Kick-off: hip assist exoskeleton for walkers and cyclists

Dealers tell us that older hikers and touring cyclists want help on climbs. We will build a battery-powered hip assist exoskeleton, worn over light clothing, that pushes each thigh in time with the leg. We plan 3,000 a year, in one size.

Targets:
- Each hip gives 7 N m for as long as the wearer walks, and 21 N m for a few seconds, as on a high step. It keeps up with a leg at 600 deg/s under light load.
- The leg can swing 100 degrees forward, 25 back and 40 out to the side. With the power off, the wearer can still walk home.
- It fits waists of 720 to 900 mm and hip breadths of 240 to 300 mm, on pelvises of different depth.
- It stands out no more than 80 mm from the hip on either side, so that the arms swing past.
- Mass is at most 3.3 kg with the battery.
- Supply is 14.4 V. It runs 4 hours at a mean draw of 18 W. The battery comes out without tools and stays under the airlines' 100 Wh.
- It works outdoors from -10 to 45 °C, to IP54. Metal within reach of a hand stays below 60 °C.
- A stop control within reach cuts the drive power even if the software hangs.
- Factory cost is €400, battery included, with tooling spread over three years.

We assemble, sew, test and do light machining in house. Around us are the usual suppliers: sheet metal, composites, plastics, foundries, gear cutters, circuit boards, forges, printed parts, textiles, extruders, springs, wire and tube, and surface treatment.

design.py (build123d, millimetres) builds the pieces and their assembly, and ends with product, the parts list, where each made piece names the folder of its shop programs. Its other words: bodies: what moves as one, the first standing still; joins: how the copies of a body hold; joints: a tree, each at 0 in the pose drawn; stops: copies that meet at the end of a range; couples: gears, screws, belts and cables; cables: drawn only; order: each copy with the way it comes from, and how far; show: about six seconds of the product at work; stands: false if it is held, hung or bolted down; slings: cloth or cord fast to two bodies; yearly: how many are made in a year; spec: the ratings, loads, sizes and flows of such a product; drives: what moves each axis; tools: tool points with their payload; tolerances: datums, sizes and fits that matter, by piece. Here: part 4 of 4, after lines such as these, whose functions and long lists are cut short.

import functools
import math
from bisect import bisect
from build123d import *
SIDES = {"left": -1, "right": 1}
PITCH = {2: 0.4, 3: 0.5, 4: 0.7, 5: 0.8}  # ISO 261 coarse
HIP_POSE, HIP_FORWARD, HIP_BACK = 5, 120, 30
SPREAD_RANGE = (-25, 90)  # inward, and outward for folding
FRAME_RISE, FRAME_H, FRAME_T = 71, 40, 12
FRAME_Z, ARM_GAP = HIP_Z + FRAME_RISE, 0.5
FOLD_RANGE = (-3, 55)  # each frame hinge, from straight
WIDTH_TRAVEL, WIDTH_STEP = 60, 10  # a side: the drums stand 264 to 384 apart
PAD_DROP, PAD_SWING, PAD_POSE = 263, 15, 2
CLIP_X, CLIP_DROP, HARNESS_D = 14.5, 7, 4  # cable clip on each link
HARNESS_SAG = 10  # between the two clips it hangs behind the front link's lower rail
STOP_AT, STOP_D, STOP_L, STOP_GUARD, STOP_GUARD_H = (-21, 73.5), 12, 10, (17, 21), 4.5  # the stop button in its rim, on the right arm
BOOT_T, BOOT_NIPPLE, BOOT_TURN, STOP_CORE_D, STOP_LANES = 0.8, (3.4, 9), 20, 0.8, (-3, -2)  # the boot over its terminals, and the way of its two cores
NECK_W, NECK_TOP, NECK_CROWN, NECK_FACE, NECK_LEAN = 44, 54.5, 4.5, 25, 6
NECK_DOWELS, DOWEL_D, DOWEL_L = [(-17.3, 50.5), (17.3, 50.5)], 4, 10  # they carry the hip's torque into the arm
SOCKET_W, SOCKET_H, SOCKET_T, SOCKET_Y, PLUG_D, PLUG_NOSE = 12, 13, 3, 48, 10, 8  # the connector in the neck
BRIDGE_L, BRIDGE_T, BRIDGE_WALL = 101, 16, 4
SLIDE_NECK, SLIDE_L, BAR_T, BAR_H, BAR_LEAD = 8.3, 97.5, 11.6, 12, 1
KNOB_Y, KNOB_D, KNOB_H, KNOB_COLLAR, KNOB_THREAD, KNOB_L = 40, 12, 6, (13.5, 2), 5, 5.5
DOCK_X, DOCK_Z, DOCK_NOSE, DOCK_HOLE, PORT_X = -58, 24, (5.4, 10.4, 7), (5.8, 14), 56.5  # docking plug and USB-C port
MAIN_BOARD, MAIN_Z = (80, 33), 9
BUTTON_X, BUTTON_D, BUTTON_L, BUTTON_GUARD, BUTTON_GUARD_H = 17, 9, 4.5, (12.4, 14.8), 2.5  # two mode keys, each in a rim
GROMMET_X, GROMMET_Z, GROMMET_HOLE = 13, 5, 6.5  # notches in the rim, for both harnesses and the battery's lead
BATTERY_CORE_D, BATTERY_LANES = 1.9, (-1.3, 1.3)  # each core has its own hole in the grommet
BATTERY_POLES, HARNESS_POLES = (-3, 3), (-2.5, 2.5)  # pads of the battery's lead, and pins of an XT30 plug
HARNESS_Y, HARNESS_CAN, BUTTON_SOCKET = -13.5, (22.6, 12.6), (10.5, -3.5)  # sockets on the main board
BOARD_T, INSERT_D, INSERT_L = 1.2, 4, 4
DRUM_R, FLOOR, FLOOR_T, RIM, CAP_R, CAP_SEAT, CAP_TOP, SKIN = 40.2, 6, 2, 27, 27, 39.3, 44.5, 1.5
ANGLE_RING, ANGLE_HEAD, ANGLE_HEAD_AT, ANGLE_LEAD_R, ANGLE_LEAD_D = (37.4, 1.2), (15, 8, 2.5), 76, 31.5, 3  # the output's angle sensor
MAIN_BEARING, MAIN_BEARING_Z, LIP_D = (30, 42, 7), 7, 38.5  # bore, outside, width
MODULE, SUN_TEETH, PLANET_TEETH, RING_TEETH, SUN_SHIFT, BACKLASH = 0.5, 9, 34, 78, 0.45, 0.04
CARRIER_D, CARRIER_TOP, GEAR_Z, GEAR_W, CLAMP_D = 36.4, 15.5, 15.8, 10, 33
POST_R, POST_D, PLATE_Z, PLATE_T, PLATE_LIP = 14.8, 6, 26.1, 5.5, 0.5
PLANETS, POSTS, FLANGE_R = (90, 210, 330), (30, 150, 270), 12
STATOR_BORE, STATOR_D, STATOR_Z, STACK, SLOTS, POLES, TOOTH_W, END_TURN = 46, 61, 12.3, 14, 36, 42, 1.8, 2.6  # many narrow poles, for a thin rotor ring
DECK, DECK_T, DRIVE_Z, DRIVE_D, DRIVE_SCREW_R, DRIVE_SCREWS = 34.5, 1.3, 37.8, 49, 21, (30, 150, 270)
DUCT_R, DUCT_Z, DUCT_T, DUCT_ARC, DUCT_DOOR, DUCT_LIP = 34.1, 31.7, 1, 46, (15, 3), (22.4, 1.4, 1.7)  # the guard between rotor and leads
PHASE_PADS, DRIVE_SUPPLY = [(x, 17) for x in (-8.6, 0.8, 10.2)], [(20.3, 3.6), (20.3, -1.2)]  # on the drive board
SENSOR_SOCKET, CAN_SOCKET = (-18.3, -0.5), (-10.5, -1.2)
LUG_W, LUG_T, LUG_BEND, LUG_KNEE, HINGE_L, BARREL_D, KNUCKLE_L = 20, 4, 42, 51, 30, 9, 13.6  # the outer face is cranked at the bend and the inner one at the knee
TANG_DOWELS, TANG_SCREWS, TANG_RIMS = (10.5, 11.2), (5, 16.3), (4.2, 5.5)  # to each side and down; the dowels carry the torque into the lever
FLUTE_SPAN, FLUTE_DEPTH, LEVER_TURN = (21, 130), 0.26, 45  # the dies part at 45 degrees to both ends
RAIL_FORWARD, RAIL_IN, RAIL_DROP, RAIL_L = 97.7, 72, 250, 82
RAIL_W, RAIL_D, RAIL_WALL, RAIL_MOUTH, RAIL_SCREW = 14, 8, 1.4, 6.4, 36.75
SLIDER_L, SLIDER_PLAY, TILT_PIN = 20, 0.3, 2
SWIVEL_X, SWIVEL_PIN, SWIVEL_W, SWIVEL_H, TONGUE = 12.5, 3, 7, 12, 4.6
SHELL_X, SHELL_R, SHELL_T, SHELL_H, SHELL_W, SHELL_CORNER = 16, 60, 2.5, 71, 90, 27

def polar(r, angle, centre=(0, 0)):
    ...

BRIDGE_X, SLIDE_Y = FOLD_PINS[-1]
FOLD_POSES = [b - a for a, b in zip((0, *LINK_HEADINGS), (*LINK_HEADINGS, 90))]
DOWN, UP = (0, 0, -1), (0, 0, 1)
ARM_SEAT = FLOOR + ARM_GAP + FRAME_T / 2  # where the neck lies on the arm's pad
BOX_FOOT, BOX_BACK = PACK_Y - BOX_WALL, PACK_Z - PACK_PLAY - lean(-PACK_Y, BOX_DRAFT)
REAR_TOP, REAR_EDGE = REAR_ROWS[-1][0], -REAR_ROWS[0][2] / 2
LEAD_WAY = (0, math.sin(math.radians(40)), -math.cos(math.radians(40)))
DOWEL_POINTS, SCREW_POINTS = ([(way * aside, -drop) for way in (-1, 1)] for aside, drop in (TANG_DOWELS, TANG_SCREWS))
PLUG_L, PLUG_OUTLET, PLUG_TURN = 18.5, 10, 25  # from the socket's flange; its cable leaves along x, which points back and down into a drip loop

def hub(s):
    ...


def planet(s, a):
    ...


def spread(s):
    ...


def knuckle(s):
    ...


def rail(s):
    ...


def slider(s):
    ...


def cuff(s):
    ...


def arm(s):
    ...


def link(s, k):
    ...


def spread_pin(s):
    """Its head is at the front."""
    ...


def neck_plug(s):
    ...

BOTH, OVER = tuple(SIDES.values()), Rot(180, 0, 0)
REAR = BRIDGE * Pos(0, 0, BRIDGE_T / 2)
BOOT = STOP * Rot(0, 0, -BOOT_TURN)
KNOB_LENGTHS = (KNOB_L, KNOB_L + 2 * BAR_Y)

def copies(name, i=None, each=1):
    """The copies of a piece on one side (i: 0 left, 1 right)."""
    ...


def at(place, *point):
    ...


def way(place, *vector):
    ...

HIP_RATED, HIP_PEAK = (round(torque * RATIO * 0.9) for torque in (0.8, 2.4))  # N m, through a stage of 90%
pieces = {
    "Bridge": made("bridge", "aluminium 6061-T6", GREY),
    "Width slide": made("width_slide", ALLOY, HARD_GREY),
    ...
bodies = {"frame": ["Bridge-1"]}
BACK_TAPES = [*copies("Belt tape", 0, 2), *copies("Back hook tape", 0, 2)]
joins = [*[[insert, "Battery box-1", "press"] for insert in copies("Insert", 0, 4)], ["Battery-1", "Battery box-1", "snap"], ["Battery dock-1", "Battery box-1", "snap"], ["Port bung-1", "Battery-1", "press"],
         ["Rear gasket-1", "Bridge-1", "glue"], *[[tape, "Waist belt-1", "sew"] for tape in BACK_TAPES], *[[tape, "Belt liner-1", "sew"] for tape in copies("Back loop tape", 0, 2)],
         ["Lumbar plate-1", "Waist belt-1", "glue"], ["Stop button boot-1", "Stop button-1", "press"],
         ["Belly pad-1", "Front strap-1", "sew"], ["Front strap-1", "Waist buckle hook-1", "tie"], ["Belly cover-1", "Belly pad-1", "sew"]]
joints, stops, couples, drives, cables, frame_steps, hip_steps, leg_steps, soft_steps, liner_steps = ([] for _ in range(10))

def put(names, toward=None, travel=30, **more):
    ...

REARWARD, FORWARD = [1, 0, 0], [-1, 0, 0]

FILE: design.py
for i, (side, s) in enumerate(SIDES.items()):
    one = lambda name: f"{name}-{i + 1}"
    some = lambda **counts: [c for name, each in counts.items() for c in copies(name.replace("_", " "), i, each)]
    other, knob, slide = list(SIDES)[1 - i], ("Width knob-1", "Long width knob-1")[i], ("Width slide-1", "Lower width slide-1")[i]
    arm_piece, lever, housing, wing = (f"{side.title()} {name}-1" for name in ("arm", "lever", "actuator housing", "belt wing"))
    links, pins, clips, clip_screws = some(Frame_link=2), some(Front_fold_pin=1, Fold_pin=2), some(Cable_clip=2), some(Clip_screw=2)
    tongues, bushes = [*links, slide], [some(Fold_bush=6)[2 * k:2 * k + 2] for k in range(3)]
    planets, cups, planet_pins, washers = some(Planet_gear=3), some(Needle_bearing=3), some(Planet_pin=3), some(Thrust_washer=6)
    loops, catches, hooks, welts = some(Buckle_loop=2), some(Thigh_buckle_catch=2), some(Thigh_buckle_hook=2), some(Thigh_pad_welt=2)
    bodies |= {
        f"{side} knob": [knob],
        f"{side} slide": [tongues[2], *bushes[2]],
        f"{side} rear link": [links[1], *bushes[1], pins[2], clips[1], clip_screws[1]],
        f"{side} front link": [links[0], *bushes[0], pins[1], clips[0], clip_screws[0]],
        f"{side} arm": [arm_piece, housing, wing, pins[0], *some(
            Fold_pin_clip=1, Neck_screw=4, Neck_dowel=2, Neck_socket=1, Neck_plug=1, Lead_sleeve=1, Lead_duct=1, Actuator_cover=1, Actuator_cap=1, Cover_seal=1, Cover_screw=3, Thermal_pad=1, Drive_board=1, Drive_board_screw=3,
            Motor_stator=1, Motor_winding=1, Angle_sensor=1, Ring_gear=1, Output_bearing_outer_ring=1, Hip_stop_buffer=2,
            Wing_binding=1, Wing_hook_tape=1, Wing_loop_tape=1, Wing_liner=1, Hip_plate=1, Belt_screw=3, Side_strap=1, Waist_buckle_catch=1, Waist_buckle_hook=1),
            *(["Front strap-1", "Belly pad-1", "Belly cover-1"] if s < 0 else ["Stop button-1", "Stop button nut-1", "Stop button boot-1"])],
        f"{side} output": some(Planet_carrier=1, Carrier_plate=1, Planet_pin=3, Thrust_washer=6, Plate_screw=3, Output_bearing_inner_ring=1, Rotor_bearing_outer_ring=1, Sun_bearing_outer_ring=1,
                               Output_lug=1, Lug_screw=6, Angle_ring=1, Inner_cover=1, Spread_bush=2),
        f"{side} rotor": some(Rotor_hub=1, Motor_rotor=1, Sun_gear=1, Encoder_magnet=1, Rotor_bearing_inner_ring=1, Sun_bearing_inner_ring=1),
        **{f"{side} planet {k + 1}": [planets[k], cups[k]] for k in range(3)},
        f"{side} thigh lever": [lever, *some(Hinge_knuckle=1, Spread_pin=1, Spread_pin_clip=1, Knuckle_screw=2, Knuckle_dowel=2, Pad_rail=1, Rail_cap=1, Rail_screw=2)],
        f"{side} slider": some(Pad_slider=1, Tilt_pin=1),
        f"{side} swivel": some(Pad_swivel=1),
        f"{side} cuff": [*loops, *catches, *hooks, *welts, *some(Thigh_shell=1, Swivel_pin=1, Shell_liner=1, Thigh_strap=1, Thigh_pad=1, Thigh_pad_cover=1, Thigh_pad_binding=1)],
    }
    joins += [[one(a), one(b), how] for a, b, how in (
        ("Actuator cap", "Actuator cover", "glue"), ("Output bearing inner ring", "Planet carrier", "press"), ("Sun bearing outer ring", "Planet carrier", "press"),
        ("Rotor bearing outer ring", "Carrier plate", "press"), ("Rotor bearing inner ring", "Rotor hub", "press"), ("Motor rotor", "Rotor hub", "glue"), ("Sun gear", "Rotor hub", "press"),
        ("Encoder magnet", "Rotor hub", "glue"), ("Angle ring", "Output lug", "glue"), ("Inner cover", "Output lug", "glue"), ("Spread pin clip", "Spread pin", "snap"), ("Rail cap", "Pad rail", "glue"),
        ("Swivel pin", "Thigh shell", "press"), ("Shell liner", "Thigh shell", "glue"), ("Thigh pad", "Thigh strap", "sew"), ("Thigh pad binding", "Thigh pad cover", "sew"), ("Side strap", "Waist buckle catch", "tie"),
        ("Thermal pad", "Actuator cover", "glue"), ("Neck plug", "Neck socket", "press"), ("Fold pin clip", "Front fold pin", "snap"), ("Wing loop tape", "Wing liner", "sew"))]
    joins += [*[[copy, housing, "press"] for copy in some(Output_bearing_outer_ring=1, Lead_sleeve=1, Neck_dowel=2)],
              *[[copy, housing, "glue"] for copy in some(Ring_gear=1, Motor_stator=1, Angle_sensor=1, Lead_duct=1, Neck_socket=1, Hip_stop_buffer=2)],
              *[[copy, wing, "sew"] for copy in some(Side_strap=1, Wing_binding=1, Wing_hook_tape=1)], [one("Hip plate"), wing, "glue"],
              *[[welt, cloth, "sew"] for welt in welts for cloth in some(Thigh_pad=1, Thigh_pad_cover=1)],
              *[[pin, fork, "press"] for pin, fork in zip(pins[1:], links)], *[[bush, tongue, "press"] for tongue, pair in zip(tongues, bushes) for bush in pair],
              *[[cup, gear, "press"] for cup, gear in zip(cups, planets)], *[[pin, one("Planet carrier"), "press"] for pin in planet_pins], *[[pin, lever, "press"] for pin in some(Knuckle_dowel=2)],
              *[[bush, one("Output lug"), "press"] for bush in some(Spread_bush=2)], *[[loop, one("Thigh shell"), "sew"] for loop in loops],
              *[[*pair, "sew"] for pair in zip(loops, catches)], *[[one("Thigh strap"), hook, "tie"] for hook in hooks]]

    def joint(name, kind, on, moves, point, axis, **more):
        joints.append({"name": f"{side} {name}", "type": kind, "on": on if on == "frame" else f"{side} {on}", "moves": f"{side} {moves}", "at": point, "axis": axis, **more})

    def stop(name, ends, *pairs):
        stops.extend({"joint": f"{side} {name}", "at": end, "between": list(pair)} for end, pair in zip(ends, pairs * 2))

    leg_aside = {f"{other} hip": 90}  # the cuffs would meet; the wearer's legs move the spread, slide, tilt and swivel
    joint("width lock", "screw", "frame", "knob", [BRIDGE_X, s * KNOB_Y, FRAME_Z], [0, 0, 1], pitch=PITCH[KNOB_THREAD], range=[0, 360 * math.ceil(KNOB_LENGTHS[i] / PITCH[KNOB_THREAD])], comes_out=True)
    joint("width", "slide", "frame", "slide", at(link(s, 2)), [0, s, 0], range=[0, WIDTH_TRAVEL], after={f"{side} width lock": 1260}, holds_by=[knob, slide])
    stop("width", (0, WIDTH_TRAVEL), (slide, one("Slide stop screw")))
    for k, name, on, moves, pair in ((2, "rear fold", "slide", "rear link", (links[1], slide)), (1, "middle fold", "rear link", "front link", links), (0, "front fold", "front link", "arm", (arm_piece, links[0]))):
        ends = [end - FOLD_POSES[k] for end in FOLD_RANGE]
        joint(name, "hinge", on, moves, at(link(s, k)), [0, 0, s], range=ends, holds_by="hand", after=leg_aside)
        stop(name, ends, pair)
    joint("hip", "hinge", "arm", "output", at(hub(s), 0, 0, MAIN_BEARING_Z + MAIN_BEARING[2] / 2), [0, 1, 0], range=[HIP_POSE - HIP_BACK, HIP_POSE + HIP_FORWARD])
    for k, a in enumerate(PLANETS):
        joint(f"planet {k + 1}", "hinge", "output", f"planet {k + 1}", at(planet(s, a), 0, 0, GEAR_W / 2), [0, 1, 0])
        couples.append({"follows": f"{side} planet {k + 1}", "drive": f"{side} hip", "ratio": -RING_TEETH / PLANET_TEETH, "between": [planets[k], one("Ring gear")]})
    joint("rotor", "hinge", "output", "rotor", at(hub(s), 0, 0, PLATE_Z), [0, 1, 0])
    couples.append({"follows": f"{side} rotor", "drive": f"{side} planet 1", "ratio": -PLANET_TEETH / SUN_TEETH, "between": [one("Sun gear"), planets[0]]})
    joint("spread", "hinge", "output", "thigh lever", at(spread(s)), way(spread(s), -1, 0, 0), range=SPREAD_RANGE, holds_by="load", after=leg_aside)
    stop("spread", SPREAD_RANGE, (one("Hinge knuckle"), one("Output lug")))
    ends = [way_ * (RAIL_SCREW - 2.75 - SLIDER_L / 2) + PAD_DROP - RAIL_DROP for way_ in BOTH]
    joint("pad slide", "slide", "thigh lever", "slider", at(slider(s)), way(rail(s), 0, 0, 1), range=ends, holds_by="load")
    stop("pad slide", ends, *[(one("Pad slider"), screw) for screw in some(Rail_screw=2)])
    ends = [-PAD_SWING - PAD_POSE, PAD_SWING - PAD_POSE]
    joint("pad tilt", "hinge", "slider", "swivel", at(slider(s)), way(slider(s), 0, 1, 0), range=ends, holds_by="load")
    stop("pad tilt", ends, (one("Thigh shell"), one("Pad rail")))
    joint("pad swivel", "hinge", "swivel", "cuff", at(cuff(s), SWIVEL_X, 0, 0), way(cuff(s), 0, 0, 1), range=[-PAD_SWING, PAD_SWING], holds_by="load", after=leg_aside)
    stop("pad swivel", (-PAD_SWING, PAD_SWING), (one("Thigh shell"), one("Pad swivel")))
    drives.append({"joint": f"{side} hip", "by": [one("Motor stator"), one("Motor rotor")], "rated": HIP_RATED, "peak": HIP_PEAK, "speed": 600, "brake": False})

    group = lambda name, *steps: {"group": f"{side} {name}", "steps": list(steps)}
    built = lambda name, toward, travel: put(f"@{side} {name}", toward, travel)
    rings = lambda name: [one(f"{name} outer ring"), one(f"{name} inner ring")]
    bushed = lambda k: group(f"tongue {k + 1}", put(tongues[k]), *[put(bush, way(link(s, k), 0, -w, 0), 20) for bush, w in zip(bushes[k], BOTH)])
    out, inward, along = [0, s, 0], [0, -s, 0], way(knuckle(s), 0, 0, 1)
    frame_steps += [bushed(2), built("tongue 3", out, SLIDE_L), put(one("Slide stop screw"), REARWARD), put(knob, UP)]
    for k in (1, 0):
        hip_steps += [bushed(k), built(f"tongue {k + 1}", way(link(s, k), -1, 0, 0), 30), put(pins[k + 1], way(link(s, k), 0, 1, 0), 45),
                      put(clips[k], way(link(s, k), 0, 0, -1), 8), put(clip_screws[k], way(link(s, k), 0, 0, -1), 10)]
    hip_steps += [
        put(arm_piece, FORWARD), put(pins[0], UP, 45), put(one("Fold pin clip"), out, 10),
        # The bearing goes into the warm housing. The planets are meshed in view; carrier and rotor each bring their pressed bearing, so that no press goes through the balls.
        group("actuator", put(housing), put(one("Lead sleeve"), way(hub(s), *-Vector(LEAD_WAY)), 20), put(some(Neck_socket=1, Angle_sensor=1), inward), put(rings("Output bearing"), out),
              put(one("Ring gear"), out), put(some(Motor_stator=1, Motor_winding=1), out),
              group("carrier", put(one("Planet carrier")), put(rings("Sun bearing"), out), put(planet_pins, out)), built("carrier", out, 30), put(washers[:3], out),
              *[step for k in range(3) for step in (group(f"planet {k + 1}", put(planets[k]), put(cups[k], inward)), built(f"planet {k + 1}", out, 20))], put(washers[3:], out),
              group("rotor", put(one("Rotor hub")), put(one("Motor rotor"), inward), put(one("Sun gear"), inward), put(one("Encoder magnet"), out),
                    group("plate", put(one("Carrier plate")), put(rings("Rotor bearing"), out)), built("plate", inward, 30)), built("rotor", out, 30),
              put(some(Plate_screw=3), out), put(one("Lead duct"), out),
              group("cover", put(one("Actuator cover")), put(one("Cover seal"), inward)), built("cover", out, 20), put(some(Cover_screw=3), inward),
              put(one("Thermal pad"), out), put(one("Drive board"), out), put(some(Drive_board_screw=3), out), put(one("Actuator cap"), out),
              put(some(Neck_dowel=2), inward), put(some(Hip_stop_buffer=2), inward),
              group("lug", put(one("Output lug")), put(one("Angle ring"), out), *[put(bush, [v * w for v in along]) for bush, w in zip(some(Spread_bush=2), BOTH)]), built("lug", inward, 30),
              put(some(Lug_screw=6), inward), put(one("Inner cover"), inward)),
        built("actuator", out, 30), put(some(Neck_screw=4), inward), put(one("Neck plug"), inward)]
    thigh, face, rail_up = way(rail(s), 1, 0, 0), way(cuff(s), 1, 0, 0), way(rail(s), 0, 0, 1)
    leg_steps += [
        group("leg", put(lever), put(some(Knuckle_dowel=2), inward), put(one("Hinge knuckle"), inward), put(some(Knuckle_screw=2), inward),
              group("rail", put(one("Pad rail")), put(one("Rail cap"), rail_up, 10)), built("rail", thigh, 30),
              group("slider", put(one("Pad slider")), put(one("Pad swivel"), face), put(one("Tilt pin"), out)), built("slider", way(rail(s), 0, 0, -1), 60), put(some(Rail_screw=2), thigh),
              # The loops are tacked while the shell is still loose.
              group("shell", put(one("Thigh shell")), *[put(list(pair), UP, 45) for pair in zip(catches, hooks)], put(loops, in_place="threaded"), put(one("Shell liner"), face)),
              built("shell", face, 30), put(one("Swivel pin"), way(cuff(s), 0, 0, -1), 45)),
        built("leg", way(spread(s), 0, -1, 0), 20), put(one("Spread pin"), way(spread_pin(s), 0, 0, 1), 35), put(one("Spread pin clip"), out, 10)]
    # All cloth is sewn flat, before its plate is bonded on and before it comes to the frame. The liners are only pressed onto their hooks, and peel off the screws.
    soft_steps += [
        group("thigh pad", put(one("Thigh pad")), put(one("Thigh strap"), in_place="wound"), put(welts, face, 10), put(one("Thigh pad cover"), face), put(one("Thigh pad binding"), in_place="wound")),
        put(f"@{side} thigh pad", in_place="threaded"),
        group("wing", put(wing), put(some(Wing_binding=1), in_place="wound"), put(one("Wing hook tape"), inward, 10),
              put(some(Waist_buckle_catch=1, Waist_buckle_hook=1), UP, 45), put(one("Side strap"), in_place="threaded"), put(one("Hip plate"), inward, 15)),
        built("wing", inward, 20), put(some(Belt_screw=3), inward, 15)]
    liner_steps += [group("liner", put(one("Wing liner")), put(one("Wing loop tape"), out, 10)), built("liner", inward, 15)]


def run(body, place, *points):
    """Points (x, y, z, and the way there) of a cable, in a piece's coordinates."""
    return [[body, at(place, *p[:3]), way(place, *Vector(p[3:]).normalized())] for p in points]


def in_duct(x, r, z, outward, up):
    """A point in the lead duct, in the lane at x."""
    return (x, math.sqrt(r * r - x * x), z, 0, outward, up)


def to_drive_board(x, end, *way_there):
    """Up behind the duct's wall, over its roof, through the deck and over the board to a pad or socket."""
    roof = (DUCT_Z + DUCT_T + DECK) / 2
    return [in_duct(x, LANE_R, 24, 0, 1), in_duct(x, LANE_R - 0.1, roof - 3, 0, 1), in_duct(x, LANE_R - 3, roof, -1, 0), (x, 25.6, roof, 0, -1, 0), (x, 22.2, DRIVE_Z, 0, 0, 1), *way_there, end]


def solder_pad(x, y, *toward):
    return (x, y, DRIVE_Z + BOARD_T + 0.4, *toward, -0.8)


def socket(x, y):
    return (x, y + 2.6, DRIVE_Z + BOARD_T + 1.5, 0, -1, 0)


# Supply: the battery, 14.4 V (12 to 16.8), 25 A at most, feeds the main board through its dock, two 1.3 mm2 leads and the board's 25 A fuse.
# Drive rails: 14.4 V behind the main board's power switch, which conducts only while the controller holds it on; each hip has a 12 A fuse and 0.75 mm2 cores, which bear 15 A.
# Logic rails: 3.3 V, 100 mA, from a regulator on each board.
# Each drive board: supply pair and CAN pair from the main board, in the harness along the frame and through the neck's plug.
# Each motor: three phase leads, 24 A for seconds, and a thermistor pair, from the drive board's bridge and analogue input.
# Each drum: a thermistor on the drive board, over the gap pad. The current is folded back as the metal nears 60 C, the limit for a brief touch, or the winding 120 C;
# only plastic and padding face the wearer. At a walk its 0.022 m2 of metal shed 0.54 W/K: the rated 7 N m last in air up to 38 C, and 5.8 N m at 45 C.
# Each rotor encoder: the chip under the drive board. Each angle sensor, which gives the hip's angle at switch-on: a three-core lead to the drive board.
# Stop button, which is also the on-off switch: a pair in the right harness to the main board, 4 mA into 2.65 kohm. Opened, it cuts the power switch's gate
# by a transistor of its own, and also the controller's supply; a leak across it would have to be under 4 kohm to keep the drives on.
# Mode buttons: a pair each to the controller's inputs. There is no brake and no fan.
OVER_BOARD, LANE_R, ON_THE_FLOOR = CAP_TOP - SKIN - 1.2, 35.85, FLOOR + FLOOR_T + 0.8
DOCK_DEPTH, LOOP_Y = BRIDGE_T + DOCK_Z, REAR_EDGE - 14
for x, pole, finish in zip(BATTERY_LANES, BATTERY_POLES, ("black rubber", "red rubber")):
    cables.append({"d": BATTERY_CORE_D, "finish": finish, "through": run(
        "frame", REAR, (-DOCK_X - 3, BOX_FOOT - 2, x - DOCK_DEPTH, -1, 0, 0), (45 + x, BOX_FOOT - 1.8, -28, 0, 0, 1), (34, BOX_FOOT - 1, x - 11, -1, 0, 0), (x + 6, BOX_FOOT + 0.5, x - 5, -1, 0, 1),
        (x, REAR_EDGE - 2, GROMMET_Z, 0, 1, 0), (x, REAR_EDGE + 1, GROMMET_Z, 0, 1, 0), (x, REAR_EDGE + 6, GROMMET_Z, 0, 1, 0), (x, -pole - 4, GROMMET_Z, 0, 1, 0), (0, -pole, MAIN_Z - 0.2, 0, 0, 1))})
for k, x in enumerate(x for x in (-BUTTON_X, BUTTON_X) for _ in range(2)):
    pin, lane, z, toward = BUTTON_SOCKET[0] + k - 1.5, -1.6 - 0.4 * k, MAIN_Z + BOARD_T + 1.5, 1 if x > BUTTON_SOCKET[0] else -1
    cables.append({"d": 0.6, "finish": "black rubber", "through": run("frame", REAR, (pin, 0.6, z, 0, -1, 0), (pin + 2.2 * toward, lane, z, toward, 0, 0), (x + k % 2, lane, REAR_TOP - BUTTON_L, toward, 0, 0.6))})
for z in STOP_LANES:  # the stop button's pair, from the right plug
    cables.append({"d": STOP_CORE_D, "finish": "black rubber", "through": [*run("right arm", arm(1), (4, SOCKET_Y + 3, z, 1, 0.6, 0), (14.5, 58.5, z, 0.8, 1, 0)),
                                                                           *run("right arm", BOOT, (0, -BOOT_NIPPLE[1], z, 0, 1, 0), (0, -STOP_D / 2, z, 0, 1, 0))]})
for side, s in SIDES.items():
    body, down, depth, neck = f"{side} arm", s * CLIP_DROP, -FRAME_T / 2 - HARNESS_D / 2 - 0.8, (s * GROMMET_X, -14, GROMMET_Z, 0, -1, 0)
    for x, finish in zip(HARNESS_POLES, ("black rubber", "red rubber")):  # the harness's cores at the main board: supply, signals
        cables.append({"d": 1.4, "finish": finish, "through": run("frame", REAR, (s * GROMMET_X + x, -HARNESS_Y - 13, MAIN_Z - 2.6, 0, -1, 0), neck)})
    cables.append({"d": 1, "finish": "yellow rubber", "through": run("frame", REAR, (s * (HARNESS_CAN[0] - 2.6), -HARNESS_CAN[1], MAIN_Z - 1.5, -s, 0, -0.2), (*neck[:3], -s, -0.8, -0.2))})
    cables.append({"d": HARNESS_D, "finish": "black rubber", "through": [  # slack for the width and the rear fold lies in two bends under the box
        *run("frame", REAR, neck, (s * GROMMET_X, LOOP_Y + 12, GROMMET_Z, 0, -1, 0), (s * GROMMET_X, LOOP_Y, -7, 0, 0, -1), (s * GROMMET_X, LOOP_Y, -33, 0, 0, -1), (s * 25, LOOP_Y, -45, s, 0, 0),
             (s * 37, LOOP_Y, -33, 0, 0, 1), (s * 37, LOOP_Y, -12, 0, 0, 1), (s * 49, LOOP_Y + 1, 0, s, 0.1, 0), (s * 61.5, LOOP_Y + 3.5, -11, s * 0.2, 0.2, -1)),
        *run(f"{side} rear link", link(s, 1), (40, s * 22, depth + 0.5, -0.6, -s * 0.8, 0), (CLIP_X + 4, down, depth, -1, 0, 0), (CLIP_X - 4, down, depth, -1, 0, 0)),
        *run(f"{side} front link", link(s, 0), (51, down + s * HARNESS_SAG / 2, depth - 1, -1, s * 1.1, 0.2), (40.5, down + s * HARNESS_SAG, depth, -1, 0, 0),  # slack for the middle fold
             (29.5, down + s * HARNESS_SAG / 2, depth, -1, -s * 1.1, 0), (CLIP_X + 4, down, depth, -1, 0, 0), (CLIP_X - 3, down, depth, -1, 0, 0)),
        *run(body, arm(s), (-s * 26.5, 52.5, depth - 1.4, -s * 0.1, -1, -0.2), (-s * 18, 41, depth + 1.6, s, -0.2, 0.9)),  # slack for the front fold, between the neck and the belt
        *run(body, neck_plug(s), (PLUG_OUTLET, 0, 3.5 - PLUG_L, -1, 0, 0))]})
    for x, d, finish, end, over in ((1.45, 1.4, "red rubber", solder_pad(*DRIVE_SUPPLY[0], 1, -0.6), (9, 12)), (0, 1.4, "black rubber", solder_pad(*DRIVE_SUPPLY[1], 1, -0.6), (7, 11)),
                                    (-1.45, 1, "yellow rubber", socket(*CAN_SOCKET), (-6, 14))):  # the socket's cores in the actuator
        cables.append({"d": d, "finish": finish, "through": run(body, hub(s), (x, SOCKET_Y, FLOOR + SOCKET_T, 0, -0.3, 1), (x, 45, 12.2, 0, -0.9, 0.45), (x, 37.4, 18.6, 0, -0.64, 0.77),
                                                                *to_drive_board(x, end, (*over, OVER_BOARD, end[0] - x, -20, 0)))})
    through_door = lambda x: [in_duct(x, DUCT_R - 1.3, ON_THE_FLOOR, 1, 0), in_duct(x, LANE_R, ON_THE_FLOOR + 3.6, 0, 1)]
    from_stator = lambda x: [(x, 27.5, STATOR_Z - END_TURN, 0, 1, -0.4), *through_door(x)]
    for x, (px, py) in zip((-3, 3, 4.4), PHASE_PADS):
        cables.append({"d": 1.2, "finish": "black rubber", "through": run(body, hub(s), *from_stator(x), *to_drive_board(x, solder_pad(px, py, (px - x) / 8, -0.7)))})
    over, lane = (-11, 14, OVER_BOARD, -1, -1, 0), -s * 5.5
    cables.append({"d": 0.9, "finish": "black rubber", "through": run(body, hub(s), *from_stator(-4.2), *to_drive_board(-4.2, socket(SENSOR_SOCKET[0] + 1.5, SENSOR_SOCKET[1]), over))})  # thermistor
    cables.append({"d": 1, "finish": "grey rubber", "through": run(body, hub(s), (*polar(ANGLE_LEAD_R, 90 + s * (90 - ANGLE_HEAD_AT)), FLOOR + FLOOR_T, s, 0.6, 1), *through_door(lane),
                                                                   *to_drive_board(lane, socket(SENSOR_SOCKET[0] - 1, SENSOR_SOCKET[1]), (lane - 2, 18, OVER_BOARD, -1, -0.6, 0), over))})  # angle sensor

order = [
    put("Bridge-1"), *frame_steps, put("Rear gasket-1", REARWARD),
    {"group": "box", "steps": [put("Battery box-1"), put(copies("Insert", 0, 4), FORWARD), put("Battery dock-1", DOWN), put("Dock seal-1", UP, 10)]}, put("@box", FORWARD), put(copies("Box screw", 0, 3), FORWARD, 50),
    *hip_steps, put("Stop button-1", [0, 1, 0]), put("Stop button nut-1", [0, -1, 0]), put("Stop button boot-1", [0, -1, 0]),
    # The harnesses are laid and plugged in at both ends while the rear cover is still open.
    {"group": "rear cover", "steps": [put("Rear cover-1"), put(copies("Mode button", 0, 2), REARWARD), put(copies("Button nut", 0, 2), FORWARD), put("Main board-1", FORWARD),
                                      put(copies("Main board screw", 0, 4), FORWARD), put([*copies("Grommet", 0, 2), "Battery grommet-1"], FORWARD, 15)]},
    put("@rear cover", REARWARD), put(copies("Tie screw", 0, 2), REARWARD),
    *leg_steps, *soft_steps,
    {"group": "back", "steps": [put("Waist belt-1"), put(BACK_TAPES, in_place="wound")]}, put("@back", in_place="wound"), put("Lumbar plate-1", FORWARD, 15), put(copies("Lumbar screw", 0, 4), FORWARD, 15),
    {"group": "back liner", "steps": [put("Belt liner-1"), put(copies("Back loop tape", 0, 2), in_place="wound")]}, put("@back liner", in_place="wound"), *liner_steps,
    put("Front strap-1", in_place="threaded"), put("Belly pad-1", REARWARD, 10), put("Belly cover-1", FORWARD),
    put("Battery-1", UP, 60), put("Port bung-1", UP, 10)]


def dowelled(face, holes):
    """A joint face, by a point on it, and its two dowel holes."""
    holes = [list(point) for point in holes]
    return {"general": "ISO 2768-mK", "datums": [list(face), *holes], "features": [{"at": point, "position": 0.04} for point in holes]}


def neck_joint(seat, into):
    """The holes go into the face along +z or -z."""
    return dowelled((0, NECK_TOP + NECK_CROWN / 2, seat), [(x, y, seat + into * DOWEL_L / 4) for x, y in NECK_DOWELS])


def lever_joint(s):
    seat = Rot(0, -s * LEVER_TURN, 0)
    return dowelled(at(seat, 0, -TANG_DOWELS[1], 0), [at(seat, x, y, DOWEL_L / 4) for x, y in DOWEL_POINTS])


product = {
    "name": "Hip assist exoskeleton",
    "yearly": 3000,
    "pieces": pieces, "bodies": bodies, "joins": joins, "joints": joints, "stops": stops, "couples": couples, "drives": drives,
    "tools": [{"on": f"Thigh shell-{i + 1}", "at": at(cuff(s), SHELL_X + SHELL_T, 0, 0), "payload_kg": 0} for i, s in enumerate(BOTH)],  # the cuffs push the thighs and carry nothing
    "slings": [*[[cloth, f"{side} arm", "frame"] for i, side in enumerate(SIDES) for cloth in (f"{side.title()} belt wing-1", f"Wing binding-{i + 1}", f"Belt tape-{i + 1}")],  # the belt crumples when the frame is folded
               ["Waist belt-1", "left arm", "right arm"], ["Front strap-1", "left arm", "right arm"]],
    "tolerances": {**{f"{side.title()} {name}": joint_ for side, s in SIDES.items() for name, joint_ in (("actuator housing", neck_joint(FLOOR, 1)), ("arm", neck_joint(ARM_SEAT, -1)), ("lever", lever_joint(s)))},
                   "Hinge knuckle": dowelled((0, -TANG_DOWELS[1], 0), [(-BARREL_D / 4, y, z) for z, y in DOWEL_POINTS])},
    "cables": cables,
    "order": order,
    "show": [{"move": {"left hip": 50, "right hip": -20, "left pad slide": 12, "right pad slide": 36, "left pad tilt": 5}, "seconds": 1.2},
             {"move": {"left hip": -20, "right hip": 50, "left pad slide": 36, "right pad slide": 12, "left pad tilt": 0}, "seconds": 1.4},
             {"move": {"left hip": 95, "right hip": -10, "left spread": 12, "left pad slide": -8, "right pad slide": 33}, "seconds": 1.5},
             {"move": {"left hip": -10, "right hip": 95, "left spread": 0, "right spread": 12, "left pad slide": 33, "right pad slide": -8}, "seconds": 1.5},
             {"move": {"left hip": 0, "right hip": 0, "right spread": 0, "left pad slide": 0, "right pad slide": 0}, "seconds": 1.2}],
    "stands": False,  # it is worn
    "spec": {"grams": 2740,
             "volts": 14.4, "ip": 54, "use": "worn, outdoor", "run_hours": 4, "watts": 18,  # mean draw: 20 km at a walk on 72 Wh
             "celsius": [-10, 45],  # over 38 C the lasting torque is folded back, to 5.8 N m at 45 C
             "loads": [{"joint": f"{side} hip", "newton_metres": HIP_PEAK} for side in SIDES]},
}
